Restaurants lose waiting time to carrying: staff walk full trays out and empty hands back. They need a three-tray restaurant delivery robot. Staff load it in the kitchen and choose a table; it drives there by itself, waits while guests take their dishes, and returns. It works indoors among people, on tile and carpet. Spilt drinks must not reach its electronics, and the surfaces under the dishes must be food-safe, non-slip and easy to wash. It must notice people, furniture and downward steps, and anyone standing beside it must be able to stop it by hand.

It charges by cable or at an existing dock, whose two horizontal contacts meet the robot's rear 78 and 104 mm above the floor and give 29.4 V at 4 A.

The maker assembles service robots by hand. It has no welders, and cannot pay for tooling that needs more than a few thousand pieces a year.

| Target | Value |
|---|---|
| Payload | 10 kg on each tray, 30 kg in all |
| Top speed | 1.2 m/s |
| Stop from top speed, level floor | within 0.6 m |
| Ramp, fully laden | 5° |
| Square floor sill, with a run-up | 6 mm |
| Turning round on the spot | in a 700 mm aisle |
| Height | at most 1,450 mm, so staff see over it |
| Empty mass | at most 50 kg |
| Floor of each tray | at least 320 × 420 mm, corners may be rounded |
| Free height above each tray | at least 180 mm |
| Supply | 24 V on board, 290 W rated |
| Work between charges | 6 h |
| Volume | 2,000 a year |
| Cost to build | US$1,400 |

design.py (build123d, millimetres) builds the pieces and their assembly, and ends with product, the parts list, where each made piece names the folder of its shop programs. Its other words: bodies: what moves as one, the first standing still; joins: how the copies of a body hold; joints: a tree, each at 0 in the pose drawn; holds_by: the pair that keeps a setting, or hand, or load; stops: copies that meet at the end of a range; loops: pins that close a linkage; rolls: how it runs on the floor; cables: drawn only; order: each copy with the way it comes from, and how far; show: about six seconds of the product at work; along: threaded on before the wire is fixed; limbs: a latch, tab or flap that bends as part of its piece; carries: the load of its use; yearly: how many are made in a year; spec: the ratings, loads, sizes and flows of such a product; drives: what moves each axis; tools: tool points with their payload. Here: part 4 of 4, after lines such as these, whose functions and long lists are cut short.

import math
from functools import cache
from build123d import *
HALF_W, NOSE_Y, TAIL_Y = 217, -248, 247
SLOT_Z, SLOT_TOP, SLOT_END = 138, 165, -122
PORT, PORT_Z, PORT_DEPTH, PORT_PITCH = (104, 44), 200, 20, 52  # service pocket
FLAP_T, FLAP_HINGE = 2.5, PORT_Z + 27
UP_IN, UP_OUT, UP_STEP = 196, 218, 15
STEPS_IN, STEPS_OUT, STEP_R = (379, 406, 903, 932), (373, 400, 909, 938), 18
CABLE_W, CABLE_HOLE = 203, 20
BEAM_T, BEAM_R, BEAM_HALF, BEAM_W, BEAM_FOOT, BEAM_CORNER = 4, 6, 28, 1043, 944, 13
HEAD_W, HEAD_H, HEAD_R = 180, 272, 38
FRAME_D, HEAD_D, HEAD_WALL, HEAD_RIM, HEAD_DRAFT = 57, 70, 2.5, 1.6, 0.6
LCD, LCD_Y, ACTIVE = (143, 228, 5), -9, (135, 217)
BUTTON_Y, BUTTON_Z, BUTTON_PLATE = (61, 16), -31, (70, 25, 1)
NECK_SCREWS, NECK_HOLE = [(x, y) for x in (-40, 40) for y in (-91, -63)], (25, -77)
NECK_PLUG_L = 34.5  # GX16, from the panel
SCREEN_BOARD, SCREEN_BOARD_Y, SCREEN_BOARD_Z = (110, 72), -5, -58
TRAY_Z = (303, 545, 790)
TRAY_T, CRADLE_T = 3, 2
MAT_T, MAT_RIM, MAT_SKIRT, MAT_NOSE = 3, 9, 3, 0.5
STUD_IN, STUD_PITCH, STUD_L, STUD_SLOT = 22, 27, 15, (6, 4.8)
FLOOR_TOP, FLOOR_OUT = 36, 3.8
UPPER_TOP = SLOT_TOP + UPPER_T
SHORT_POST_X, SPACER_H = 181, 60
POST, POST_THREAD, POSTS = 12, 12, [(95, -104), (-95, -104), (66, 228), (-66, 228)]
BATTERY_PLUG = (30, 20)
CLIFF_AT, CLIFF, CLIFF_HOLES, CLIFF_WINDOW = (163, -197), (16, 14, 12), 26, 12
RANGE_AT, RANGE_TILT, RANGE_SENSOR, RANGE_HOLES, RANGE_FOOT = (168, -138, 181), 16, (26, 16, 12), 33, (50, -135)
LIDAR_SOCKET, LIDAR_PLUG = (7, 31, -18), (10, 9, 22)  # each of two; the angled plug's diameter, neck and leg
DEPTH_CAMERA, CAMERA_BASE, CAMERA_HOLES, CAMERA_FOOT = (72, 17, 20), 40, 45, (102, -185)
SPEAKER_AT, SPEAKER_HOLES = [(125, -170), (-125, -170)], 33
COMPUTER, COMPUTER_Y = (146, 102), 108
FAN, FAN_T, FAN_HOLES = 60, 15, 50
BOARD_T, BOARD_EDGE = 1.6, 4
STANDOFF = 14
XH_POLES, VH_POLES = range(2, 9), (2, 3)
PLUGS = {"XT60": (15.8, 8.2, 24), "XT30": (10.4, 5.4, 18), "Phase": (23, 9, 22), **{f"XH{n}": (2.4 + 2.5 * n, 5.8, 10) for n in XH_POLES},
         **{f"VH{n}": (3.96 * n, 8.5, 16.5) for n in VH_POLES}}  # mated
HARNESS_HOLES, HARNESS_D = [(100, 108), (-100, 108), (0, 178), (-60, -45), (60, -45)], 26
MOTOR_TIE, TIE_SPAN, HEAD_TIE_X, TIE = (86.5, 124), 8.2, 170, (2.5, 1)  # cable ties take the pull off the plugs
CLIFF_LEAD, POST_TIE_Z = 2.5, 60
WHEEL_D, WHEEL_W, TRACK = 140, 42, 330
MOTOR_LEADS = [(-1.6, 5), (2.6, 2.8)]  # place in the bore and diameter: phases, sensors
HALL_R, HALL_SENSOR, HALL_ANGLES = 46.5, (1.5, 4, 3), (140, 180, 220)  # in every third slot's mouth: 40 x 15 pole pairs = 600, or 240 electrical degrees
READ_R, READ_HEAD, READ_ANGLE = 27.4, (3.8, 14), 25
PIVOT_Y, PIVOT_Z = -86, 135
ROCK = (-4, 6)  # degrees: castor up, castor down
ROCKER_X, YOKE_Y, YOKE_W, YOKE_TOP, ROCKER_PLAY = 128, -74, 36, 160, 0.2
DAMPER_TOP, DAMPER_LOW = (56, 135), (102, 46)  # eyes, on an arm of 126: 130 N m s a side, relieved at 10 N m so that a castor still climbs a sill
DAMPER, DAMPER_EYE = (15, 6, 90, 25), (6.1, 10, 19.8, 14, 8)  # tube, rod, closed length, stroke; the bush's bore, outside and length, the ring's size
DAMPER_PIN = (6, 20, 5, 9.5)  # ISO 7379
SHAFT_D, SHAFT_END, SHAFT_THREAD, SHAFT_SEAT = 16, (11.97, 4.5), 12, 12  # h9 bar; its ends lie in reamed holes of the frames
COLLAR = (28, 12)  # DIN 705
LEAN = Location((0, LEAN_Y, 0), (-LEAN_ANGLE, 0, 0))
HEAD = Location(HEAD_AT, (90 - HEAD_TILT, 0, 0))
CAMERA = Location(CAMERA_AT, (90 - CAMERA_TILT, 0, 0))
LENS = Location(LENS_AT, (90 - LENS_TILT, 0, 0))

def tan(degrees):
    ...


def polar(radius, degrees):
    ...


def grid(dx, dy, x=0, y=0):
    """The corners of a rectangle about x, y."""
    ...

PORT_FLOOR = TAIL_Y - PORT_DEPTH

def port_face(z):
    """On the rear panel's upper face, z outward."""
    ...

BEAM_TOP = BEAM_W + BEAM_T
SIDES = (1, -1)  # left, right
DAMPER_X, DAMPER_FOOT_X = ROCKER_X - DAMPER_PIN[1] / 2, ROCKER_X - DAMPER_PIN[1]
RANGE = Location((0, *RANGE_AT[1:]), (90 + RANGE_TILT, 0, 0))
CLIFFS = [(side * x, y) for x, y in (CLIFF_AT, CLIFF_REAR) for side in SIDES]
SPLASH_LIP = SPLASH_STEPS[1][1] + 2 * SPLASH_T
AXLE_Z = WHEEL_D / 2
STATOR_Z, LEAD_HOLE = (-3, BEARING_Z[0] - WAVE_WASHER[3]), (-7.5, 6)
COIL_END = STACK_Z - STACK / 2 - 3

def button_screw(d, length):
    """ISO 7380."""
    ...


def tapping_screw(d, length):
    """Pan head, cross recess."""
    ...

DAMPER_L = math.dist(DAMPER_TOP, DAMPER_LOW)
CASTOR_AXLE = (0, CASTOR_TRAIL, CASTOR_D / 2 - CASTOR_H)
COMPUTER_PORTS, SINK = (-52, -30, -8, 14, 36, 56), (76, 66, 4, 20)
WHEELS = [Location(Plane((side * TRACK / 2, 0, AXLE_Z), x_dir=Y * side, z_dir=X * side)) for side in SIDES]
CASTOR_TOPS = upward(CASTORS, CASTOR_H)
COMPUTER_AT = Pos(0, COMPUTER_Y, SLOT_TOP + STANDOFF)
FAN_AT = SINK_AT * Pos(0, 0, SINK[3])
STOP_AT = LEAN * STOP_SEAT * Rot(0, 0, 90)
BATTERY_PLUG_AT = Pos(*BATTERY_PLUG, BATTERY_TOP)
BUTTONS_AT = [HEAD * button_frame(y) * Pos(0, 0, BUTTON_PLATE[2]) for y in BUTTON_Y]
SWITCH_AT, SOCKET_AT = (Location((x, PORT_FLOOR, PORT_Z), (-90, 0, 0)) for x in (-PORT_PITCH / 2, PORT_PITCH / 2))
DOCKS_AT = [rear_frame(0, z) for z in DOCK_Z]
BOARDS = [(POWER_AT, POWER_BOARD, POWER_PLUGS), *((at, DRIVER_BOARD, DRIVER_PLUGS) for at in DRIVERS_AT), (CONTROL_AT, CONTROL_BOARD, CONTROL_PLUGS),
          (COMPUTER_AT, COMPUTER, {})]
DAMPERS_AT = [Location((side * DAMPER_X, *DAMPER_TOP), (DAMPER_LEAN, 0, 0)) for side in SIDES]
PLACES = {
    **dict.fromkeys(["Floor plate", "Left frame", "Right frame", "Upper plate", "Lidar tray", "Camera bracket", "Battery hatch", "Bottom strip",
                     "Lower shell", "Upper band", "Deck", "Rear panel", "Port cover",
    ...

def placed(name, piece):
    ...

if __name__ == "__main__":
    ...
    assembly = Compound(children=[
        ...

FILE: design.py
        *placed("Beam screw", button_screw(4, 8)),  # Beam screw
        *placed("Cover screw", tapping_screw(3.5, 13)),  # Cover screw
        *placed("Top cover screw", tapping_screw(3.5, 16)),  # Top cover screw
        *placed("Foot screw", button_screw(4, 8)),  # Foot screw
        *placed("Neck bolt", button_screw(4, 8)),  # Neck bolt
        *placed("Arch front screw", tapping_screw(3.5, 13)),  # Arch front screw
        *placed("Arch cover screw", button_screw(4, 8)),  # Arch cover screw
        *placed("Spine screw", button_screw(4, 8)),  # Spine screw
        *placed("Neck screw", button_screw(4, 12)),  # Neck screw
        *placed("Head screw", tapping_screw(3.5, 13)),  # Head screw
        *placed("Screen board screw", tapping_screw(2.9, 9.5)),  # Screen board screw
        *placed("Bracket screw", button_screw(5, 10)),  # Bracket screw
    ])


# ---------------------------------------------------------------- the product


def every(*names):
    return [f"{name}-{k + 1}" for name in names for k in range(len(PLACES[name]))]


def share(k, parts, *names):
    """The k-th of so many equal shares of each piece's copies."""
    return [copy for name in names for copy in every(name)[k * len(PLACES[name]) // parts:(k + 1) * len(PLACES[name]) // parts]]


def pairs(first, second, how):
    """Joins each copy of the first list to its share of the second."""
    return [[copy, second[k * len(second) // len(first)], how] for k, copy in enumerate(first)]


def way(frame, x, y, z):
    """A direction of that frame, in the robot's."""
    return [round(c, 6) for c in (frame * Pos(x, y, z)).position - frame.position]


def spot(frame, x=0, y=0, z=0):
    return tuple((frame * Pos(x, y, z)).position)


def put(copies, direction=None, travel=None, **more):
    return {"put": [copies] if isinstance(copies, str) else copies, **({"from": list(direction), "travel": travel} if direction else {}), **more}


def made(name, material, finish, **more):
    return {name: {"folder": name.lower().replace(" ", "_"), "material": material, "finish": finish, **more}}


def unit(name, sold_as, material, finish, grams, **more):
    return {name: {"bought": sold_as, "material": material, "finish": finish, "grams": grams, **more}}


def standard(size, *names, **more):
    return {name: {"bought": size, **more} for name in names}


def thread(male, d, pitch, start, end):
    return {"male": male, "d": d, "pitch": pitch, "from": list(start), "to": list(end)}


GREY, WHITE, RED, DARK, BLACK = "#7d8189 paint", "#f6f5f1 plastic", "#ee4f4c paint", "#55534f plastic", "#1d1d1f paint"
STEEL, STRONG, SHEET, ALLOY, ZINC = "mild steel S235", "structural steel S355", "aluminium 5052-H32", "aluminium A380", "zinc steel"
BLACK_SCREW = {"finish": "blackened steel"}
MOTOR = "frameless outer-rotor brushless motor 108 x 18, 24 V 100 W, 4.5 N m at 5.3 A, 12 N m at 14 A, Hall sensors"
CASTOR = "swivel castor, top plate 62 x 62, 60 x 20 polyurethane, 40 kg"
ENCODER = "magnetic ring encoder 44 x 50, 1024 lines, 5 V"
DISPLAY = "10.1-inch touch display 1280 x 800 with bonded cover glass and bezel, 4 W"
STOP = "emergency stop switch for a 22 mm hole, red mushroom head 30 mm, 2 NC contacts, 3 A"
SWITCH = "snap-in rocker switch for a round 23 mm hole, on-off, 16 A"
BUTTON = "stainless push button switch for a 19 mm hole, momentary, 5 A"
SOCKET = "round charging socket for a 16 mm hole, 2 pins, 7 A"
NECK_SOCKET = "round panel socket for a 16 mm hole, 8 pins, 5 A"
PACK = "lithium-ion battery pack 7S6P, 24 V 15 Ah, 30 A, with protection board, thermistor and XT60 socket and plug"
SPRING_PIN = "slotted spring pin ISO 8752 3 x 10, heavy duty, 6.32 kN"
PLAIN_BUSH = "flanged plain bush 16 x 18 x 6, flange 24, self-lubricating plastic"
STRUT = "hydraulic damper with eyes 6/15, stroke 25, length 115, 8 N s/mm both ways, relief valves at 80 N"
SCANNER = "time-of-flight lidar 60 x 59, 40 m, Ethernet, 12 V 2 W, with two angled M8 plugs"
NAVIGATOR = "single-board navigation computer 146 x 102 with heat sink, 12 V 15 W"
AXIAL_FAN = "brushless fan motor 60 x 60 x 15, 12 V 1.6 W, 28 m3/h"

PIECES = {
    **made("Lower shell", "ABS", GREY), **made("Upper band", "ABS", GREY), **made("Rear panel", "ABS", GREY), **made("Deck", "ABS", DARK),
    **made("Camera bezel", "ABS", "#8b8c8e paint"), **made("Camera window", "acrylic", "#141414 plastic"),
    **made("Bottom strip", "rubber EPDM", "black rubber"),
    **made("Port cover", "silicone", "#6d7076 rubber"), **made("Docking strip", "brass C260", "nickel"),
    **made("Docking sleeve", "brass C360", "brass"), **made("Deck gasket", "foam", "black foam"),
    **made("Upright", ALLOY, GREY), **made("Left cover", "ABS", WHITE), **made("Right cover", "ABS", WHITE),
    **made("Oval plug", "TPE", "black rubber"),
    **made("Arch beam", STRONG, ZINC), **made("Neck bracket", STRONG, ZINC), **made("Head spine", STRONG, ZINC), **made("Arch front", "ABS", GREY),
    **made("Arch cover", "ABS", WHITE),
    **made("Head frame", "PC-ABS", "#8d8f9b paint"), **made("Head back", "PC-ABS", WHITE), **made("Button plate", "acrylic", "#4a4950 plastic"),
    **made("Tray", SHEET, RED), **made("Low tray", SHEET, RED), **made("Mat", "silicone", "#ee5a55 rubber"),
    **made("Low mat", "silicone", "#ee5a55 rubber"),
    **made("Tray cradle", SHEET, BLACK), **made("Low cradle", SHEET, BLACK), **made("Left bracket", STEEL, "#45464a paint"),
    **made("Right bracket", STEEL, "#45464a paint"),
    **made("Floor plate", STEEL, ZINC), **made("Castor bridge", STRONG, ZINC), **made("Left frame", STRONG, ZINC),
    **made("Right frame", STRONG, ZINC), **made("Post", STEEL, ZINC), **made("Short post", STEEL, ZINC), **made("Splash wall", STEEL, ZINC),
    **made("Upper plate", SHEET, "aluminium"), **made("Lidar tray", STEEL, BLACK), **made("Camera bracket", STEEL, ZINC),
    **made("Range bracket", STEEL, ZINC), **made("Damper foot", STEEL, ZINC),
    **made("Battery hatch", STEEL, ZINC), **made("Battery strap", STEEL, ZINC), **made("Battery pad", "foam", "black foam"),
    **made("Left rocker", STRONG, ZINC), **made("Right rocker", STRONG, ZINC), **made("Pivot shaft", "stainless steel 303", "stainless steel"),
    **made("Carrier", "aluminium 6061-T6", "aluminium"), **made("Axle clamp", STEEL, ZINC),
    **made("Hub", ALLOY, "aluminium"), **made("Hub cover", ALLOY, "aluminium"), **made("Tyre", "rubber NR", "black rubber"),
    **made("Axle", "steel C45", "steel"),
    **made("Power board", "FR4", "green"), **made("Motor driver", "FR4", "green"), **made("Control board", "FR4", "green"),
    **unit("Stator", MOTOR, "electrical steel", "steel", 390), **unit("Winding", MOTOR, "copper", "copper", 230),
    **unit("Magnet ring", MOTOR, "steel", "dark grey steel", 275), **unit("Hall board", MOTOR, "FR4", "green plastic", 3),
    **unit("Encoder ring", ENCODER, "ferrite", "black plastic", 6), **unit("Encoder head", ENCODER, "FR4", "green plastic", 2),
    **standard("BEARING 6003", "Bearing inner ring", "Bearing outer ring"), **standard("ORING 105x1.5", "O-ring"),
    **unit("Shaft seal", "rotary shaft seal 17 x 30 x 7, type A, nbr", "rubber", "black rubber", 7.4),
    **unit("Wave washer", "wave spring washer 17 x 24 x 0.25, for 17 mm shaft, 30 N", "spring steel", "bright steel", 0.432, flexible=True),
    **unit("Inner bush", PLAIN_BUSH, "pa6", "dark grey plastic", 0.7), **unit("Outer bush", PLAIN_BUSH, "pa6", "dark grey plastic", 0.7),
    **unit("Set collar", "set collar DIN 705 A, 16 x 28 x 12", "steel", ZINC, 38,
           threads=[thread(False, 6, 1, (COLLAR[0] / 2, 0, COLLAR[1] / 2), (SHAFT_D / 2, 0, COLLAR[1] / 2))]),
    **unit("Shaft washer", "large washer ISO 7093 M6, 18 x 1.6", "steel", ZINC, 2.8),
    **unit("Buffer", "rubber buffer 20 x 25, one tapped hole M6", "rubber", "black rubber", 14, threads=[thread(False, 6, 1, (0, 0, 0), (0, 0, 8))]),
    **unit("Damper", STRUT, "steel", "black paint", 55), **unit("Damper rod", STRUT, "steel", "chrome", 20),
    **{name: entry for use in ("Damper pin", "Damper foot pin")
       for name, entry in unit(use, "shoulder screw 6 x 20, M5, ISO 7379, 12.9", "alloy steel 12.9", "blackened steel", 8.2,
                               threads=[thread(True, 5, 0.8, (0, 0, -2.4), (0, 0, -DAMPER_PIN[3]))]).items()},
    **unit("Castor plate", CASTOR, ZINC, ZINC, 80), **unit("Castor fork", CASTOR, ZINC, ZINC, 95),
    **unit("Castor wheel", CASTOR, "polyurethane", "grey rubber", 55),
    **unit("Battery", PACK, "lithium-ion cells in PVC", "#1f6fd0 plastic", 2900), **unit("Battery plug", PACK, "pa6", "yellow plastic", 7),
    **unit("Cliff sensor", "time-of-flight cliff sensor 36 x 14 x 12, 5 V 30 mA, open-collector output", "PC", "black plastic", 4),
    **unit("Range sensor", "time-of-flight range sensor 40 x 16 x 12, 2 m, 2 degree beam, 100 Hz, 5 V 70 mA, open-collector output", "PC", "black plastic", 5),
    **unit("Lidar", SCANNER, "PC", "black plastic", 160), **unit("Lidar plug", SCANNER, "pa6", "black plastic", 6),
    **unit("Depth camera", "stereo depth camera 72 x 17 x 20, base 40, field 90 x 65 degrees, USB, 5 V 2 W", "aluminium", "aluminium", 40,
           threads=[thread(False, 3, 0.5, (x, 0, -DEPTH_CAMERA[2]), (x, 0, 6 - DEPTH_CAMERA[2])) for x in (-CAMERA_HOLES / 2, CAMERA_HOLES / 2)]),
    **unit("Speaker", "full-range loudspeaker 40 x 40 x 20, 4 ohm, 3 W", "steel", "black plastic", 45),
    **unit("Computer", NAVIGATOR, "FR4", "#1c6b3c plastic", 130),
    **unit("Heat sink", NAVIGATOR, "aluminium", "black aluminium", 130, threads=[thread(False, 3, 0.5, (x, y, SINK[3]), (x, y, SINK[3] - 10))
            for x, y in grid(FAN_HOLES, FAN_HOLES)]),
    **unit("Fan", AXIAL_FAN, "pbt", "black plastic", 24), **unit("Fan rotor", AXIAL_FAN, "pbt", "dark grey plastic", 17),
    **unit("Display bezel", DISPLAY, "glass", "#0c0c0c plastic", 75), **unit("Display panel", DISPLAY, "glass", "#1e2022 plastic", 370),
    **unit("Screen board", "Android display board 110 x 72 with Wi-Fi and microphone, 12 V 4 W", "FR4", "#1c6b3c plastic", 70),
    **unit("Antenna", "adhesive Wi-Fi antenna 50 x 14", "FR4", "black plastic", 2),
    **unit("Stop button", STOP, "pa6", "yellow plastic", 12, threads=[thread(True, 22, 1.5, (0, 0, -0.5), (0, 0, -13))]),
    **unit("Stop button head", STOP, "pa6", "red plastic", 10),
    **unit("Stop button nut", STOP, "pa6", "grey plastic", 2, threads=[thread(False, 22, 1.5, (0, 0, 0), (0, 0, 6))]),
    **unit("Stop button contacts", STOP, "pa6", "grey plastic", 22),
    **unit("Head button", BUTTON, "stainless steel 304", "blackened steel", 22, threads=[thread(True, 19, 1, (0, 0, 0), (0, 0, -16))]),
    **unit("Head button cap", BUTTON, "stainless steel 304", "#5c5c62 paint", 4),
    **unit("Head button nut", BUTTON, "brass", "nickel", 4, threads=[thread(False, 19, 1, (0, 0, 0), (0, 0, 3))]),
    **unit("Main switch", SWITCH, "pa6", "black plastic", 6), **unit("Rocker", SWITCH, "PC", "black plastic", 2),
    **unit("Charging socket", SOCKET, "zinc", "nickel", 12, threads=[thread(True, 16, 1, (0, 0, 0), (0, 0, -11))]),
    **unit("Socket nut", SOCKET, "zinc", "nickel", 2, threads=[thread(False, 16, 1, (0, 0, 0), (0, 0, 3))]),
    **unit("Neck socket", NECK_SOCKET, "zinc", "nickel", 12, threads=[thread(True, 16, 1, (0, 0, 0), (0, 0, -11)), thread(True, 16, 1, (0, 0, 1.5), (0, 0, 6))]),
    **unit("Neck socket nut", NECK_SOCKET, "zinc", "nickel", 2, threads=[thread(False, 16, 1, (0, 0, 0), (0, 0, 3))]),
    **unit("Neck plug", "round cable plug with screwed ring for the 16 mm socket, 8 contacts, 5 A", "zinc", "nickel", 18, threads=[thread(False, 16, 1, (0, 0, 2), (0, 0, 6))]),
    **unit("Ring terminal", "insulated ring cable lug for an M4 stud and 1.5 mm2 wire", "copper, tinned", "tin", 0.8),
    **unit("XT60 plug", "XT60 plug with board socket, 2 poles, 60 A", "pa6", "yellow plastic", 7),
    **unit("XT30 plug", "XT30 plug with board socket, 2 poles, 30 A", "pa6", "yellow plastic", 3),
    **unit("Phase plug", "Molex Sabre plug with board socket, 3 poles, 18 A", "pa6", "black plastic", 8),
    **{name: entry for family, sizes, amps, grams in (("XH", XH_POLES, 3, 0.3), ("VH", VH_POLES, 10, 0.8)) for poles in sizes
       for name, entry in unit(f"{family}{poles} plug", f"JST {family} plug with board socket, {poles} poles, {amps} A", "pa6", "white plastic",
                               round(grams * poles, 1)).items()},
    **unit("Grommet", "rubber grommet for a 26 mm hole, 26 x 22, 4 mm panel", "rubber", "black rubber", 2),
    **unit("Lead bush", "silicone cable grommet for a 6 mm hole, 6 x 5.2 x 7.2", "silicone", "black rubber", 0.1),
    **{name: entry for use in ("Locating pin", "Carrier pin", "Foot pin", "Tray peg")
       for name, entry in unit(use, SPRING_PIN, "spring steel", "oiled spring steel", 0.326, flexible=True).items()},
    **unit("Foot grommet", "rubber grommet for a 20 mm hole, 20 x 16, 3.5 mm panel", "rubber", "black rubber", 1.2),
    **unit("Axle potting", "silicone potting compound, neutral cure", "silicone", "black rubber", 0.6),
    **unit("Motor tie", "nylon cable tie 100 x 2.5, cut short", "pa6", "black plastic", 0.2),
    **unit("Post tie", "nylon cable tie 100 x 2.5, cut short", "pa6", "black plastic", 0.2),
    **unit("Head tie", "nylon cable tie 160 x 2.5, cut short", "pa6", "black plastic", 0.4),
    **unit("Spacer", "hexagon standoff M4 x 60, male-female, 7 across flats, brass", "brass", "brass", 20,
           threads=[thread(True, 4, 0.7, (0, 0, 0), (0, 0, -6)), thread(False, 4, 0.7, (0, 0, SPACER_H), (0, 0, SPACER_H - 10))]),
    **standard(f"STANDOFF M3x{STANDOFF}", "Standoff"), **standard(f"STUD M4x{STUD_L}", "Tray stud", "Docking stud"),
    **standard("CLINCH M3", "Clinch nut"),
    **standard("ISO4026 M6x6", "Set screw"), **standard("ISO4035 M5", "Damper nut"), **standard("ISO10511 M4", "Tray nut", "Docking nut"),
    # Every machine screw carries a locking patch, DIN 267-28
    **standard("ISO4762 M3x10", "Hub screw"),
    **standard("ISO4762 M6x25", "Clamp screw"),
    **standard("ISO7380 M3x20", "Fan screw"),
    **standard("ISO7380 M3x6", "Board screw", "Speaker screw", "Camera screw", "Range screw"),
    **standard("ISO7380 M3x6", "Lidar screw", **BLACK_SCREW),
    **standard("ISO7380 M3x16", "Shell screw", **BLACK_SCREW),
    **standard("ISO7380 M4x10", "Panel screw", **BLACK_SCREW),
    **standard("ISO7380 M4x12", "Neck screw", "Short post screw"),
    **standard("ISO7380 M4x6", "Strap screw", "Camera foot screw", "Splash screw", "Cliff screw", "Range foot screw"),
    **standard("ISO7380 M4x8", "Band screw", "Foot screw", "Neck bolt", "Arch cover screw", "Spine screw"),
    **standard("ISO7380 M4x8", "Tray floor screw", "Deck screw", "Beam screw", **BLACK_SCREW),
    **standard("ISO7380 M5x10", "Bridge bolt", "Frame bolt", "Hatch screw"),
    **standard("ISO7380 M5x10", "Bracket screw", **BLACK_SCREW),
    **standard("ISO7380 M5x12", "Damper foot screw"),
    **standard("ISO7380 M5x8", "Castor screw"),
    **standard("ISO7380 M6x12", "Post bolt", "Buffer screw", "Shaft screw"),
    **standard("ISO7380 M6x16", "Foot bolt", "Carrier screw"),
    **standard("TAPPING 2.9x9.5", "Screen board screw"),
    **standard("TAPPING 3.5x13", "Arch front screw", "Head screw"),
    **standard("TAPPING 3.5x13", "Cover screw", **BLACK_SCREW),
    **standard("TAPPING 3.5x16", "Skirt screw"),
    **standard("TAPPING 3.5x16", "Top cover screw", **BLACK_SCREW),
}

WHEEL_NAMES, CASTOR_NAMES = ("left", "right"), ("front left", "front right", "rear left", "rear right")
ROCKING = ("Inner bush", "Outer bush", "Carrier", "Carrier pin", "Carrier screw", "Axle clamp", "Clamp screw", "Axle", "Lead bush", "Axle potting",
           "Stator", "Winding", "Hall board", "Encoder head", "Wave washer", "Bearing inner ring", "Damper pin", "Damper nut")
ROCKERS = every("Left rocker", "Right rocker")
ROLLING = ("Hub", "Hub cover", "Tyre", "Magnet ring", "Encoder ring", "Bearing outer ring", "Shaft seal", "O-ring", "Hub screw")
BOARD_NAMES = every("Power board", "Motor driver", "Control board", "Computer")
BOARD_PLUGS = [[f"{kind} plug-{k + 1}" for kind in PLUGS for k, owner in enumerate(b for b, (_, _, plugs) in enumerate(BOARDS)
        for sort, _, _ in plugs.values() if sort == kind) if owner == board] for board in range(len(BOARDS))]
ABOVE, BELOW, AHEAD, BEHIND = (0, 0, 1), (0, 0, -1), (0, -1, 0), (0, 1, 0)
ALONG, AFT, FORE = way(LEAN, 0, 0, 1), way(LEAN, 0, 1, 0), way(LEAN, 0, -1, 0)
FACE, NAPE = way(HEAD, 0, 0, 1), way(HEAD, 0, 0, -1)


def wheel_steps(k):
    """A hub motor and its rocker, built aside."""
    out, inboard = (SIDES[k], 0, 0), (-SIDES[k], 0, 0)
    one = lambda *names: share(k, 2, *names)
    bearing = lambda n: [one("Bearing inner ring")[n], one("Bearing outer ring")[n]]
    name = WHEEL_NAMES[k]
    return [
        {"group": f"{name} stator", "steps": [put(one("Axle")), put(one("Lead bush"), ABOVE, 20), put(one("Stator", "Winding", "Hall board"), out, 50),
                                              put(one("Encoder head"), inboard, 70), put(one("Wave washer"), out, 30),
                                              put(one("Axle potting"), in_place="poured")]},
        {"group": f"{name} cover", "steps": [put(one("Hub cover")), put(bearing(1), out, 30), put(one("Encoder ring"), out, 20),
                                             put(one("Shaft seal"), inboard, 20), put(one("O-ring"), out, 20)]},
        {"group": f"{name} motor", "steps": [put(one("Hub")), put(one("Tyre"), in_place="poured"), put(bearing(0), inboard, 60),
                                             put(one("Magnet ring"), inboard, 60),
                                             put(f"@{name} stator", inboard, 60), put(f"@{name} cover", inboard, 70),
                                             put(one("Hub screw"), inboard, 50)]},
        {"group": f"{name} rocker", "steps": [put(ROCKERS[k]), put(one("Inner bush"), inboard, 20), put(one("Outer bush"), out, 20),
                                              put(one("Carrier"), inboard, 60), put(one("Carrier pin"), out, 20), put(one("Carrier screw"), out, 60),
                                              *castor_steps(k), put(one("Damper", "Damper rod"), inboard, 40), put(one("Damper pin"), inboard, 50),
                                              put(one("Damper nut"), out, 20), put(one("Damper foot"), inboard, 40),
                                              put(one("Damper foot pin"), out, 50)]},
    ]


def castor_steps(k):
    return [put(share(k, 4, "Castor plate", "Castor fork", "Castor wheel"), BELOW, 80), put(share(k, 4, "Castor screw"), BELOW, 80)]


def outboard(travel, *names):
    """Onto both ends of the rockers' shaft."""
    return [put(names[k] if len(names) > 1 else share(k, 2, *names), (side, 0, 0), travel) for k, side in enumerate(SIDES)]


def board_steps(k):
    name = BOARD_NAMES[k].lower()
    return [{"group": name, "steps": [put(BOARD_NAMES[k]), put(BOARD_PLUGS[k], ABOVE, 30)]}, put("@" + name, ABOVE, 70),
            put(share(k, 5, "Board screw"), ABOVE, 70)]


def tray_steps(k):
    tray, cradle, mat = (every(*names)[k] for names in (("Low tray", "Tray"), ("Low cradle", "Tray cradle"), ("Low mat", "Mat")))
    return [{"group": f"tray {k + 1}", "steps": [put(tray), put(share(k, 3, "Tray stud"), ABOVE, 40), put(cradle, BELOW, 40),
                                                 put(share(k, 3, "Left bracket", "Right bracket"), BELOW, 40),
                                                 put(share(k, 3, "Tray nut"), BELOW, 40)]},
            put(f"@tray {k + 1}", path=[[0, 0, 13], [0, -600, 0]]),
            *(put(share(3 * side + k, 6, "Bracket screw"), path=[[-SIDES[side] * 70, 0, 0], [0, 0, -16], [0, -400, 0]]) for side in (0, 1)),
            put(mat, path=[[0, 0, 28], [0, -600, 0]])]


def from_between(name):
    """Screws and pins that are driven from between the uprights."""
    return [put(share(k, 2, name), (-SIDES[k], 0, 0), 60) for k in (0, 1)]


ORDER = [
    *wheel_steps(0), *wheel_steps(1),
    {"group": "running gear", "steps": [put("Pivot shaft-1"), *outboard(100, "Set collar"), *outboard(100, "@left rocker", "@right rocker"),
                                        *outboard(60, "Left frame-1", "Right frame-1"), *outboard(20, "Shaft washer"), *outboard(40, "Shaft screw"),
                                        put(every("Set screw"), ABOVE, 60)]},
    {"group": "bridge", "steps": [put("Castor bridge-1"), put(every("Standoff")[:12], BELOW, 60), *castor_steps(2), *castor_steps(3)]},
    put("Floor plate-1"), put(every("Locating pin")[:6], ABOVE, 20), put("@bridge", ABOVE, 90), put(every("Bridge bolt"), ABOVE, 70),
    *board_steps(0), *board_steps(1), *board_steps(2),
    put(every("Buffer"), ABOVE, 40), put(every("Buffer screw"), BELOW, 50), put(every("Cliff sensor"), ABOVE, 30), put(every("Cliff screw"), ABOVE, 40),
    put("@running gear", ABOVE, 140), put(every("Frame bolt")[:8] + every("Damper foot screw"), BELOW, 50),
    put(every("Locating pin")[6:], ABOVE, 90),
    put("Splash wall-1", ABOVE, 210), put(every("Splash screw"), ABOVE, 200),
    put(every("Post", "Short post"), ABOVE, 210), put(share(0, 2, "Post bolt") + every("Short post screw"), BELOW, 50),
    # Wheels and battery go in from below, and come out so for service. They are plugged and tied while the chassis is still open above.
    *(put(f"@{name} motor", BELOW, 150) for name in WHEEL_NAMES), put(every("Axle clamp"), BELOW, 70), put(every("Clamp screw"), BELOW, 80),
    *({"group": f"strap {k}", "steps": [put(f"Battery strap-{k}"), put(f"Battery pad-{k}", BELOW, 100)]} for k in (1, 2)),
    {"group": "battery", "steps": [put("Battery hatch-1"), put(["Battery-1", "Battery plug-1"], ABOVE, 40), put("@strap 1", ABOVE, 110),
                                   put("@strap 2", ABOVE, 110), put(every("Strap screw"), ABOVE, 110)]},
    put("@battery", BELOW, 140), put(every("Hatch screw"), BELOW, 40),
    put(every("Motor tie", "Post tie"), in_place="tied"),
    put("Bottom strip-1", ABOVE, 230),
    {"group": "lidar tray", "steps": [put("Lidar tray-1"),
                                      *(put(f"Clinch nut-{k + 1}", way(at, 0, 0, 1), 10) for k, at in enumerate(PLACES["Clinch nut"]))]},
    put("@lidar tray", AHEAD, 180), put(every("Tray floor screw"), ABOVE, 120),
    {"group": "camera", "steps": [put("Camera bracket-1"), put("Depth camera-1", way(LENS, 0, 0, 1), 30),
                                  put(every("Camera screw"), way(LENS, 0, 0, -1), 50)]},
    {"group": "upper plate", "steps": [put("Upper plate-1"), put(every("Standoff")[12:], BELOW, 30), put(every("Grommet"), ABOVE, 20),
                                       put(every("Speaker"), ABOVE, 30), put(every("Speaker screw"), ABOVE, 30)]},
    put("@upper plate", ABOVE, 90), put(share(1, 2, "Post bolt") + every("Frame bolt")[8:], ABOVE, 90),
    # The lidar is plugged above its well, and lowered with its leads on.
    put(every("Lidar", "Lidar plug"), ABOVE, 140), put(every("Lidar screw"), ABOVE, 110),
    put("@camera", ABOVE, 30), put(every("Camera foot screw"), ABOVE, 80),
    *(step for k, name in enumerate(WHEEL_NAMES)
      for step in ({"group": f"{name} range sensor", "steps": [put(share(k, 2, "Range bracket")), put(share(k, 2, "Range sensor"), way(RANGE, 0, 1, 0), 30),
                                                                put(share(k, 2, "Range screw"), way(RANGE, 0, 0, 1), 50)]},
                   put(f"@{name} range sensor", ABOVE, 80))),

    put(every("Range foot screw"), ABOVE, 80),
    *(step for k, name in enumerate(WHEEL_NAMES)
      for step in ({"group": f"{name} upright", "steps": [put(share(k, 2, "Upright")), put(share(k, 2, "Oval plug"), (SIDES[k], 0, 0), 40),
                                                           put(share(k, 2, "Tray peg"), (-SIDES[k], 0, 0), 30)]},
                   put(f"@{name} upright", ALONG, 90))),
    *from_between("Foot pin"), *from_between("Foot bolt"),
    *(put(share(k, 2, "Foot grommet"), (SIDES[k], 0, 0), 40) for k in (0, 1)), *board_steps(3),
    put(["Computer-1", "Heat sink-1"], ABOVE, 80), put(share(4, 5, "Board screw"), ABOVE, 80), put(["Fan-1", "Fan rotor-1"], ABOVE, 60),
    put(every("Fan screw"), ABOVE, 60), put(every("Spacer"), ABOVE, 90),
    put("Arch beam-1", ALONG, 80), *from_between("Beam screw"), put("Neck bracket-1", ALONG, 40), put(every("Neck bolt"), ALONG, 80),
    put(every("Head tie"), in_place="tied"),
    put("Arch front-1", FORE, 120), put(every("Arch front screw"), AFT, 110),
    {"group": "head back", "steps": [put("Head back-1"), put("Head spine-1", FACE, 50), put(every("Spine screw"), NAPE, 30),
                                     put("Antenna-1", FACE, 50), put("Screen board-1", FACE, 50), put(every("Screen board screw"), FACE, 50),
                                     put("Neck socket-1", NAPE, 30), put("Neck socket nut-1", FACE, 60)]},
    {"group": "head", "steps": [put("Head frame-1"), put("Button plate-1", (1, 0, 0), 20),
                                put(every("Head button", "Head button cap"), way(BUTTONS_AT[0], 0, 0, 1), 50),
                                put(every("Head button nut"), path=[way(BUTTONS_AT[0], 0, 0, -40), way(HEAD, 0, 0, -60)]),
                                put(["Display bezel-1", "Display panel-1"], FACE, 30), put("@head back", NAPE, 60),
                                put(every("Head screw"), NAPE, 100)]},
    put("@head", FORE, 90), put(every("Neck screw"), NAPE, 90), put("Neck plug-1", NAPE, 60),
    {"group": "arch cover", "steps": [put("Arch cover-1"), put(["Stop button-1", "Stop button head-1"], way(STOP_AT, 0, 0, 1), 30),
                                      *(put(copy, path=[way(STOP_AT, 0, 0, -14), way(LEAN, 0, -100, 0)])
                                        for copy in every("Stop button nut", "Stop button contacts"))]},
    put("@arch cover", AFT, 120), put(every("Arch cover screw"), AFT, 40),
    *(put(f"{name.title()} cover-1", (SIDES[k], 0, 0), 70) for k, name in enumerate(WHEEL_NAMES)), *from_between("Cover screw"),
    *from_between("Top cover screw"), put(every("Foot screw"), ABOVE, 90),
    *({"group": f"strip {k + 1}", "steps": [put(share(k, 2, "Docking strip")), put(share(k, 2, "Docking stud"), way(DOCKS_AT[k], 0, 0, 1), 20)]}
      for k in (0, 1)),
    {"group": "rear panel", "steps": [put("Rear panel-1"), *(put(f"@strip {k + 1}", way(DOCKS_AT[k], 0, 0, 1), 30) for k in (0, 1)),
                                      *(put(every(name), way(DOCKS_AT[0], 0, 0, -1), 60) for name in ("Docking sleeve", "Ring terminal", "Docking nut")),
                                      put(every("Main switch", "Rocker", "Charging socket"), BEHIND, 70), put("Socket nut-1", AHEAD, 40)]},
    put("@rear panel", BEHIND, 90), put(every("Panel screw"), BEHIND, 50), put("Port cover-1", BEHIND, 30),
    # Skirt, band and deck go on last and from the front, and come off so with everything else in place.
    put("Lower shell-1", AHEAD, 440), put(every("Skirt screw"), BELOW, 80),
    *(put(f"Shell screw-{k + 1}", way(PLACES["Shell screw"][k], 0, 0, 1), 30) for k in (0, 1)),
    {"group": "bezel", "steps": [put("Camera bezel-1"), put("Camera window-1", way(CAMERA, 0, 0, -1), 20)]},
    {"group": "band", "steps": [put("Upper band-1"), put("@bezel", way(CAMERA, 0, 0, 1), 50)]},
    put("@band", AHEAD, 260), put(every("Band screw"), ABOVE, 40),
    {"group": "deck", "steps": [put("Deck-1"), put("Deck gasket-1", BELOW, 20)]},
    put("@deck", path=[[0, 0, 20], [0, -520, 0]]), put(every("Deck screw"), ABOVE, 40),
    *tray_steps(0), *tray_steps(1), *tray_steps(2),
]

def socket(board, name):
    """The middle of a plug's back."""
    at, _, plugs = BOARDS[board]
    kind, x, y = plugs[name]
    return spot(at, x, y, BOARD_T + PLUGS[kind][2])


def leave(plug, z):
    return [plug, (*plug[:2], z)]


def enter(plug, z):
    return leave(plug, z)[::-1]


def riser(hole, dx, dy, z0, z1):
    """Through one of the upper plate's grommets."""
    x, y = HARNESS_HOLES[hole]
    return [(x + dx, y + dy, z0), (x + dx, y + dy, z1)]


def computer_port(k, lead):
    x, y, z = spot(COMPUTER_AT, COMPUTER_PORTS[k], -COMPUTER[1] / 2, BOARD_T + 6.5)
    return [(x, y - lead, z), (x, y, z)]


def climb(side, lane):
    """In at the upright's foot, up its channel, and over the arch beam."""
    x = UP_IN + 13
    steps = [(x + UP_STEP * out, lane, (a + b) / 2) for out, a, b in zip((0, 1, 1, 0), STEPS_IN, STEPS_OUT)]
    path = [(UP_IN - 45, lane / 3, CABLE_W - 3), (x, lane / 3, CABLE_W - 3), (x, lane, CABLE_W + 50), *steps, (x - 1, lane, BEAM_W - 9),
            (x - 18, lane, BEAM_TOP + 2.1), (HEAD_TIE_X - 20, lane, BEAM_TOP + 2.1), (90, lane, BEAM_TOP + 24)]
    return [spot(LEAN, side * x, v, w) for x, v, w in path]


def in_head(*points):
    return [spot(HEAD, *p) for p in points]


def cable(d, colour, corners, bodies=()):
    """A cable through the corners, bent to 3.5 diameters. The last corners ride on the bodies named."""
    points, riders = [Vector(p) for p in corners], ["chassis"] * (len(corners) - len(bodies)) + list(bodies)
    ways = [(b - a).normalized() for a, b in zip(points, points[1:])]
    through = [(riders[0], points[0], ways[0])]
    for body, p, a, b in zip(riders[1:], points[1:], ways, ways[1:]):
        run = 3.5 * d * tan(a.get_angle(b) / 2)
        through += [(body, p - a * run, a), (body, p + b * run, b)] if run > 0.5 else [(body, p, b)]
    through.append((riders[-1], points[-1], ways[-1]))
    return [{"d": d, "finish": f"{colour} rubber", "through": [[body, [round(c, 2) for c in p], [round(c, 4) for c in along]]
                                                               for body, p, along in through]}]


def twin(d, pitch, corners):
    """A red and a black wire, side by side."""
    last = len(corners) - 1
    return [wire for colour, s in (("red", pitch / 2), ("black", -pitch / 2))
            for wire in cable(d, colour, [(x + s, y, z + s * (1 < k < last - 1)) for k, (x, y, z) in enumerate(corners)])]


def motor_cables(k):
    """From the driver to a tie, in a slack loop to the hollow axle, and on to the stator."""
    side, body, z = SIDES[k], f"{WHEEL_NAMES[k]} suspension", LEAD_HOLE[0]
    inside = lambda *points: [spot(WHEELS[k], *p) for p in points]
    wires = []
    for (lane, d), name, colour, high, end in zip(MOTOR_LEADS, ("J2", "J3"), ("black", "grey"), (131, 137), (1, -1)):
        (x, y), aside, lip = MOTOR_TIE, end * (TIE_SPAN - d - 0.2) / 2, SPLASH_LIP + d / 2 + 0.1
        tied = [(side * (x + aside), y + along, lip) for along in (34 - 6 * end, -40)]
        loop = [(side * (x - aside), *p) for p in ((20, 145 + 5 * end), (-21 - 5 * end, 120))]
        wires += cable(d, colour, [*leave(socket(1 + k, name), high), *tied, *loop, *inside((0, lane, x - aside - TRACK / 2), (0, lane, -22))], [body] * 2)
    for n, colour in zip((-1, 0, 1), ("yellow", "green", "blue")):
        wires += cable(1.4, colour, inside((1.5 * n, -1.6, -22), (1.5 * n, -1.6, z + 1), (1.5 * n, 14, z + 1), (7 * n, 25, z - 2),
                                           (*polar(33.2, 90 - 15 * n), z - 2)), [body] * 5)
    start = lambda x: [(x, 2.6, -22), (x, 2.6, z - 1), (x, 14, z - 1)]
    hall, head = polar(43.5, HALL_ANGLES[0]), Rot(0, 0, READ_ANGLE) * Pos(READ_R, READ_HEAD[1] / 2, -6)
    wires += cable(1, "grey", inside(*start(-0.7), (*polar(28.5, 115), z - 1), (*polar(29.5, 125), -17), (*hall, -17), (*hall, COIL_END - BOARD_T)), [body] * 7)
    return wires + cable(1, "grey", inside(*start(0.7), spot(head, 0, 6), spot(head)), [body] * 5)


def cliff_cable(k):
    """Along the floor plate, up a post, and over the rockers' shaft."""
    side, (x, y), (post_x, post_y), z = SIDES[k], CLIFFS[k], POSTS[k], FLOOR_TOP + 4
    up = (post_x + side * (POST + CLIFF_LEAD + 0.2) / 2, post_y)
    return cable(CLIFF_LEAD, "white", [(x, y + CLIFF[1] / 2, z), (x, -135, z), (*up, z), (*up, 153), (up[0], PIVOT_Y + 12, 153),
                                       *riser(4 - k, side * 5, -3, 153, 201), *enter(socket(3, ("J7", "J8")[k]), 201)])


def rear_cliff_cable(k):
    """Up behind the castor bridge, to the motor driver on it."""
    (x, y), plug, z = CLIFFS[2 + k], socket(1 + k, "J5"), FLOOR_TOP + 4
    back = y - 17
    return cable(CLIFF_LEAD, "white", [(x, y - CLIFF[1] / 2, z), (x, back, z), (x, back, 112), (plug[0], back, 112), *enter(plug, 112)])


def range_cable(k):
    """Over the bracket and the upper plate, to its half of the plug."""
    side, start, (x, y, z) = SIDES[k], PLACES["Range sensor"][k], socket(3, "J10")
    high = spot(start, 0, RANGE_SENSOR[1] / 2 + 16, -RANGE_SENSOR[2] / 2)
    return cable(CLIFF_LEAD, "white", [spot(start, 0, RANGE_SENSOR[1] / 2, -RANGE_SENSOR[2] / 2), high, (side * 110, -136, high[2] + 4),
                                       *enter((x + side * 6.25, y, z), high[2] + 4)])


def lidar_loop(k):
    """Over the rockers' shaft, and in a hanging loop to the plug: the lidar lifts clear of the upper plate with 80 to spare."""
    x, y, z = spot(PLACES["Lidar plug"][k], 0, LIDAR_PLUG[1], -LIDAR_PLUG[2])
    return [(x, y + 29, 151), (x, y + 29, FLOOR_TOP + 12), (x, y, FLOOR_TOP + 12), (x, y, z)]


def stop_cable(lane, start):
    """One channel of the stop: two cores in a sheath of their own, up the right upright and in a slack bow to one contact block."""
    x, low = math.copysign(5, lane), -55
    at = lambda *points: [spot(STOP_AT, *p) for p in points]
    wires = cable(3.5, "yellow", [*start, *climb(-1, lane), *at((x, 68, -12), (x, 52, low), (x, 34, low))])
    return wires + [wire for y, z in ((12, low + 0.8), (-12, low - 0.8)) for wire in cable(1.5, "yellow", at((x, 34, z), (x, y, z), (x, y, -47)))]


def neck_cable(d, colour, lane, start):
    """Up the left upright to the neck's plug, and on from its socket to the screen board."""
    (x, y), s, back = NECK_HOLE, math.copysign(1, lane), -HEAD_D - NECK_PLUG_L
    outside = in_head((x + 38, y + 2 * s, back - 15), (x, y + 2 * s, back - 15), (x, y + 2 * s, back))
    inside = in_head((x + 3 * s, y, 16 - HEAD_D), (x + 3 * s, y, -36), (10 * s, SCREEN_PORT - 16, -50), (10 * s, SCREEN_PORT, -50))
    return cable(d, colour, [*start, *climb(1, lane), *outside]) + cable(2.5, colour, inside)


def dock_wire(colour, dx, k):
    x, y, z = socket(0, "J7")
    end = spot(PLACES["Ring terminal"][k], 18.3, 0, 2)
    high = end[2] + 14
    return cable(2.2, colour, [(x + dx, y, z), (x + dx, y, high), (48, y + 12, high), (48, y + 30, high), (14, y + 30, end[2]), (14, *end[1:]), end])


def service_loop(side, dx):
    """Up through the rear grommet, with slack for taking the rear panel off."""
    y = HARNESS_HOLES[2][1] - 2
    return [*riser(2, dx, 0, 148, 182), (side * 72, y, 182), (side * 72, y, PORT_Z + 17), (side * PORT_PITCH / 2, y, PORT_Z + 17)]


def button_wires(k):
    """They loop across the head, so that its halves can be laid 130 apart to plug them."""
    y, x = BUTTON_Y[k], HEAD_W / 2 + BUTTON_PLATE[2] - 36.5
    return [wire for colour, s in (("red", 1), ("black", -1))
            for wire in cable(1.2, colour, in_head((x, y + 4.75 * s, BUTTON_Z), (-25 - s, y + 4.75 * s, BUTTON_Z), (-25 - s, y - 22 - s, -40),
                                                   (38 + s, 6 - 12 * k - 2 * s, -40), (38 + s, 6 - 12 * k - 2 * s, SCREEN_TOP)))]


SCREEN_TOP, SCREEN_PORT = SCREEN_BOARD_Z + BOARD_T + 6, SCREEN_BOARD_Y - SCREEN_BOARD[1] / 2
PACK_LEAD = spot(BATTERY_PLUG_AT, 0, 0, PLUGS["XT60"][2])  # 220 long: the pack is lowered clear of the floor plate, and unplugged there

# Rails
#   24 V, 30 A peak: battery -> power board J1, behind a 30 A fuse. It is charged (29.4 V, 4 A) through J6 (socket) or J7 (docking strips),
#   each behind a diode, so that neither is live. The control board reads both inlets, and the charger's lead holds relay K1 and its precharge open.
#   The battery's minus is tied to the chassis at one plated hole of the power board.
#   24 V drives, 2 x 5.3 A rated, 2 x 14 A peak: through K1 to J3 and J4. K1 closes on a bus that is precharged through a switched PTC of
#   47 ohm. A diode past it takes braking current back to the battery; if that is cut off, a chopper on each driver holds the bus at 32 V.
#   24 V switched, 1.9 A: behind a 3 A fuse and the main switch (J2). It feeds both converters, K1's coil through the stop button's first
#   contact (J5), and the drivers' logic, by way of J11, the control board and the CAN cables. That logic also draws on the drives' bus.
#   12 V, 3 A: converter U1 -> computer with fan (J8, 1.4 A), head (J9, 0.7 A, through the neck's plug), lidar (J10, 0.2 A).
#   5 V, 2 A: converter U2 -> control board (J11), which enables the relay and feeds the front cliff sensors (J7, J8) and both range sensors (J10).
# Motors, sensors and their cables
#   Each hub motor: its own driver, J2, three phases in a 5 mm cable; Hall sensors and encoder: J3, a 2.8 mm cable. Both go through the axle.
#   Rear cliff sensors: J5 of the driver beside each, which feeds it 5 V, as it does the encoder. Where the floor is lost, that driver brakes,
#   and tells the control board, which brakes the other.
#   The stop has two channels in two cables, which the control board compares. The first drops K1. The second (control board J9) goes on
#   to both drivers: they brake at 1.5 m/s2, and after one second their gates short the phases without software.
#   Brakes: a normally closed relay on each driver joins the phases through resistors when the supply, the controller or the stop's line fails.
#   Drivers: CAN from the control board's J2 and J3. Control board (with the gyro and the amplifier for both speakers, J5 and J6): USB from the computer.
#   Lidar and head: Ethernet. Depth camera: USB. Fan: the computer's header. Display, head buttons and antenna: the screen board.
#   Leads that end on a bought unit end in its own plug, which is not drawn
CABLES = [
    *twin(4, 7.2, [*leave(PACK_LEAD, 157), (BATTERY_PLUG[0], 60, 157), (BATTERY_PLUG[0], 95, 128), *enter(socket(0, "J1"), 128)]),
    *twin(3, 5, [*leave(socket(0, "J4"), 126), *enter(socket(1, "J1"), 126)]),
    *twin(3, 5, [*leave(socket(0, "J3"), 118), (-60, 192, 124), *enter(socket(2, "J1"), 124)]),
    *motor_cables(0), *motor_cables(1),
    *(wire for k, name in enumerate(("J2", "J3"))
      for wire in cable(3.5, "violet", [*leave(socket(3, name), 212), (SIDES[k] * 96, -10, 212), *riser(k, -SIDES[k] * 4, 4, 212, 150),
                                        *enter(socket(1 + k, "J4"), 150)])),
    *cable(3.5, "grey", [*leave(socket(0, "J11"), 137), (55, 110, 137), *riser(4, -5, 0, 137, 206), *enter(socket(3, "J1"), 206)]),
    *twin(1.8, 2.5, [*leave(socket(0, "J8"), 154), *riser(0, -2, -5, 154, 187), (98, 35, 187), *computer_port(5, 22)]),
    *neck_cable(3.5, "black", 11.5, [*leave(socket(0, "J9"), 143), *riser(0, 5, 2, 143, 196)]),
    *neck_cable(3.5, "blue", -11.5, computer_port(4, 50)[::-1]),
    *stop_cable(11.5, [*leave(socket(0, "J5"), 158), *riser(1, -4, -3, 158, 198)]),
    *stop_cable(-11.5, [*leave(socket(3, "J9"), 220), (-90, -60, 220)]),
    *cliff_cable(0), *cliff_cable(1), *rear_cliff_cable(0), *rear_cliff_cable(1), *range_cable(0), *range_cable(1),
    *cable(3.5, "black", [*leave(socket(0, "J10"), 133), (-25, -15, 133), (-7, -60, 147), *lidar_loop(1)]),
    *cable(4, "blue", [*computer_port(0, 40)[::-1], *riser(3, 4, 0, 187, 157), (7, -70, 157), *lidar_loop(0)]),
    *cable(4, "black", [spot(LENS, -DEPTH_CAMERA[0] / 2, -3, -10), spot(LENS, -56, -10, -10), (-76, -160, 208), (-76, -20, 200), *computer_port(1, 35)]),
    *cable(3.5, "black", [*leave(socket(3, "J4"), 208), (-12, 5, 208), *computer_port(2, 24)]),
    *(wire for side, name, (x, y) in zip(SIDES, ("J5", "J6"), SPEAKER_AT)
      for wire in twin(1.2, 2.5, [*leave(socket(3, name), 202), *enter((x - side * 6, y, UPPER_TOP + 20), 202)])),
    *twin(1.2, 2.5, [spot(FAN_AT, 0, -FAN / 2, 1.5), spot(FAN_AT, 0, -FAN / 2 - 9, 1.5),
                     *enter(spot(COMPUTER_AT, 50, -24, BOARD_T), FAN_AT.position.Z + 1.5)]),
    *twin(1.5, 5, [*leave(socket(0, "J2"), 128), *service_loop(-1, -4), spot(SWITCH_AT, 0, 0, -42), spot(SWITCH_AT, 0, 0, -28)]),
    *twin(2.2, 5, [*leave(socket(0, "J6"), 128), *service_loop(1, 5), spot(SOCKET_AT, 0, 0, -38), spot(SOCKET_AT, 0, 0, -16)]),
    *dock_wire("red", 2.5, 1), *dock_wire("black", -2.5, 0), *button_wires(0), *button_wires(1),
    *cable(1, "orange", in_head((0, LCD_Y - 80, -11), (0, LCD_Y - 80, -18), (0, 75, -18), (-38, 75, -22), (-38, -1, -25),
                                (-38, -1, SCREEN_TOP))),
    *cable(1.1, "grey", in_head((-60, 42, -HEAD_D + HEAD_WALL + 0.8), (-60, 42, -48), (-44, 22, -48), (-44, 22, SCREEN_BOARD_Z + BOARD_T))),
]

product = {
    "name": "Restaurant delivery robot",
    "yearly": 2000,
    "pieces": PIECES,
    "bodies": {
        "chassis": ["Floor plate-1"],
        **{f"{name} suspension": [ROCKERS[k], *share(k, 2, *ROCKING), *share(k, 4, "Castor plate", "Castor screw")] for k, name in enumerate(WHEEL_NAMES)},
        **{f"{name} wheel": share(k, 2, *ROLLING) for k, name in enumerate(WHEEL_NAMES)},
        **{f"{name} {part}": share(k, 4, piece) for k, name in enumerate(CASTOR_NAMES)
           for part, piece in (("fork", "Castor fork"), ("castor wheel", "Castor wheel"))},
        **{f"{name} {part.lower()}": share(k, 2, part) for k, name in enumerate(WHEEL_NAMES) for part in ("Damper", "Damper rod")},
        "fan rotor": ["Fan rotor-1"], "stop head": ["Stop button head-1"], "upper button": ["Head button cap-1"],
        "lower button": ["Head button cap-2"], "rocker": ["Rocker-1"],
    },
    "joins": [
        *pairs(every("Tyre"), every("Hub"), "overmould"), *pairs(every("Magnet ring"), every("Hub"), "glue"),
        *pairs(every("Encoder ring"), every("Hub cover"), "glue"),
        *pairs(every("Stator"), every("Axle"), "press"), *pairs(every("Lead bush"), every("Axle"), "press"),
        *pairs(every("Encoder head"), every("Stator"), "glue"), *pairs(every("Bearing inner ring")[1::2], every("Axle"), "glue"),
        *pairs(every("Axle potting"), every("Axle"), "glue"),
        *pairs(every("Bearing outer ring"), ["Hub-1", "Hub cover-1", "Hub-2", "Hub cover-2"], "press"),
        *pairs(every("Shaft seal"), every("Hub cover"), "press"),
        *pairs(every("Inner bush"), ROCKERS, "press"), *pairs(every("Outer bush"), ROCKERS, "press"), *pairs(every("Carrier pin"), every("Carrier"), "press"),
        *pairs(every("Foot pin"), every("Upright"), "press"), *pairs(every("Tray peg"), every("Upright"), "press"),
        *pairs(every("Battery pad"), every("Battery strap"), "glue"),
        *pairs(every("Standoff"), ["Castor bridge-1"] * 3 + ["Upper plate-1"] * 2, "press"),
        # Only the socket is soldered: its plug is pushed on, and drawn in one with it
        *([plug, board, "solder"] for board, plugs in zip(BOARD_NAMES, BOARD_PLUGS) for plug in plugs),
        *pairs(every("Tray stud"), every("Low tray", "Tray"), "press"), *pairs(every("Docking stud"), every("Docking strip"), "press"),
        *pairs(every("Low mat", "Mat"), every("Low tray", "Tray"), "rests"),
        *pairs(every("Locating pin"), ["Floor plate-1"] * 3 + ["Left frame-1", "Right frame-1"], "press"),
        *pairs(every("Clinch nut"), ["Lidar tray-1"], "press"),
        *pairs(every("Motor tie"), ["Splash wall-1"], "tie"), *pairs(every("Post tie"), every("Post")[:2], "tie"),
        *pairs(every("Head tie"), ["Arch beam-1"], "tie"),
        *pairs(every("Oval plug"), every("Upright"), "press"),
        # Display, antenna, gasket and battery pads are stuck by adhesive tape, which is not drawn
        ["Camera window-1", "Camera bezel-1", "glue"], ["Camera bezel-1", "Upper band-1", "glue"], ["Display bezel-1", "Head frame-1", "glue"],
        ["Antenna-1", "Head back-1", "glue"], ["Deck gasket-1", "Deck-1", "glue"],
        ["Main switch-1", "Rear panel-1", "snap"], ["Port cover-1", "Rear panel-1", "snap"], ["Deck-1", "Upper band-1", "snap"],
    ],
    "joints": [
        *({"name": f"{name} suspension", "type": "hinge", "on": "chassis", "moves": f"{name} suspension", "at": [side * ROCKER_X, PIVOT_Y, PIVOT_Z],
           "axis": [1, 0, 0], "range": list(ROCK), "holds_by": "load"} for name, side in zip(WHEEL_NAMES, SIDES)),
        *({"name": f"{name} wheel", "type": "hinge", "on": f"{name} suspension", "moves": f"{name} wheel", "at": [side * TRACK / 2, 0, AXLE_Z],
           "axis": [1, 0, 0]} for name, side in zip(WHEEL_NAMES, SIDES)),
        *({"name": f"{name} damper", "type": "hinge", "on": f"{name} suspension", "moves": f"{name} damper", "at": spot(at), "axis": [1, 0, 0]}
          for name, at in zip(WHEEL_NAMES, DAMPERS_AT)),
        *({"name": f"{name} damper rod", "type": "slide", "on": f"{name} damper", "moves": f"{name} damper rod", "at": spot(at), "axis": way(at, 0, 0, -1),
           "range": [round(DAMPER[2] + out - DAMPER_L, 1) for out in (0, DAMPER[3])]} for name, at in zip(WHEEL_NAMES, DAMPERS_AT)),
        *({"name": f"{name} swivel", "type": "hinge", "on": body, "moves": f"{name} fork", "at": spot(at), "axis": [0, 0, 1]}
          for name, body, at in zip(CASTOR_NAMES, ("left suspension", "right suspension", "chassis", "chassis"), CASTOR_TOPS)),
        *({"name": f"{name} castor wheel", "type": "hinge", "on": f"{name} fork", "moves": f"{name} castor wheel", "at": spot(at, *CASTOR_AXLE),
           "axis": [1, 0, 0]} for name, at in zip(CASTOR_NAMES, CASTOR_TOPS)),
        {"name": "fan", "type": "hinge", "on": "chassis", "moves": "fan rotor", "at": spot(FAN_AT), "axis": [0, 0, 1]},
        {"name": "stop", "type": "slide", "on": "chassis", "moves": "stop head", "at": spot(STOP_AT), "axis": way(STOP_AT, 0, 0, -1), "range": [0, 5],
         "holds_by": ["Stop button-1", "Stop button head-1"]},
        *({"name": name, "type": "slide", "on": "chassis", "moves": name, "at": spot(at), "axis": way(at, 0, 0, -1), "range": [0, 2.5]}
          for name, at in zip(("upper button", "lower button"), BUTTONS_AT)),
        {"name": "main switch", "type": "hinge", "on": "chassis", "moves": "rocker", "at": spot(SWITCH_AT), "axis": [-1, 0, 0], "range": [0, 20],
         "holds_by": ["Main switch-1", "Rocker-1"]},
    ],
    "loops": [{"between": [f"{name} damper rod", "chassis"], "at": [side * DAMPER_X, *DAMPER_LOW], "axis": [1, 0, 0]}
              for name, side in zip(WHEEL_NAMES, SIDES)],
    "limbs": [{"name": "port cover", "of": "Port cover-1", "box": [[-PORT[0], PORT_FLOOR, SLOT_TOP - 10], [PORT[0], TAIL_Y + 10, FLAP_HINGE]],
               "at": spot(Location(port_face(FLAP_HINGE)), 0, 0, FLAP_T / 4), "axis": [1, 0, 0], "range": [0, 100]}],
    "stops": [
        *({"joint": f"{name} suspension", "at": at, "between": [ROCKERS[k], buffer]} for k, name in enumerate(WHEEL_NAMES)
          for at, buffer in zip(ROCK[::-1], share(k, 2, "Buffer"))),
        {"joint": "stop", "at": 5, "between": ["Stop button head-1", "Stop button-1"]},
        *({"joint": name, "at": 2.5, "between": [f"Head button cap-{k + 1}", f"Head button-{k + 1}"]}
          for k, name in enumerate(("upper button", "lower button"))),
    ],
    # 1.2 m/s on the 140 mm wheels is 982 degrees a second. The drivers brake electrically, with or without supply.
    "drives": [*({"joint": f"{name} wheel", "by": share(k, 2, "Stator", "Magnet ring"), "rated": 4.5, "peak": 12, "speed": 982}
                 for k, name in enumerate(WHEEL_NAMES)),
               {"joint": "fan", "by": ["Fan-1", "Fan rotor-1"], "rated": 0.002, "peak": 0.004, "speed": 25200}],
    "rolls": {"along": [0, -1, 0], "wheels": [*([f"{name} wheel", f"Tyre-{k + 1}"] for k, name in enumerate(WHEEL_NAMES)),
                                              *([f"{name} castor wheel", f"Castor wheel-{k + 1}"] for k, name in enumerate(CASTOR_NAMES))]},
    "tools": [{"on": tray, "at": [0, 0, z + TRAY_T + MAT_T], "payload_kg": 10} for tray, z in zip(every("Low tray", "Tray"), TRAY_Z)],
    "carries": [{"on": [tray], "newtons": 100} for tray in every("Low tray", "Tray")],
    "cables": CABLES,
    "order": ORDER,
    "show": [
        {"move": {"upper button": 2.5}, "seconds": 0.3},
        {"move": {"upper button": 0, "roll": 250, "fan": 720}, "seconds": 1.2},
        {"move": {"roll": 600, "fan": 1800}, "seconds": 1.7},
        {"move": {"lower button": 2.5}, "seconds": 0.3},
        {"move": {"lower button": 0, "roll": 540, "fan": 2160, **{f"{name} swivel": 180 for name in CASTOR_NAMES}}, "seconds": 0.8},
        {"move": {"roll": 0, "fan": 3240}, "seconds": 1.8},
    ],
    "spec": {"size": [None, None, 1300], "grams": 43000, "volts": 24, "watts": 290},
}
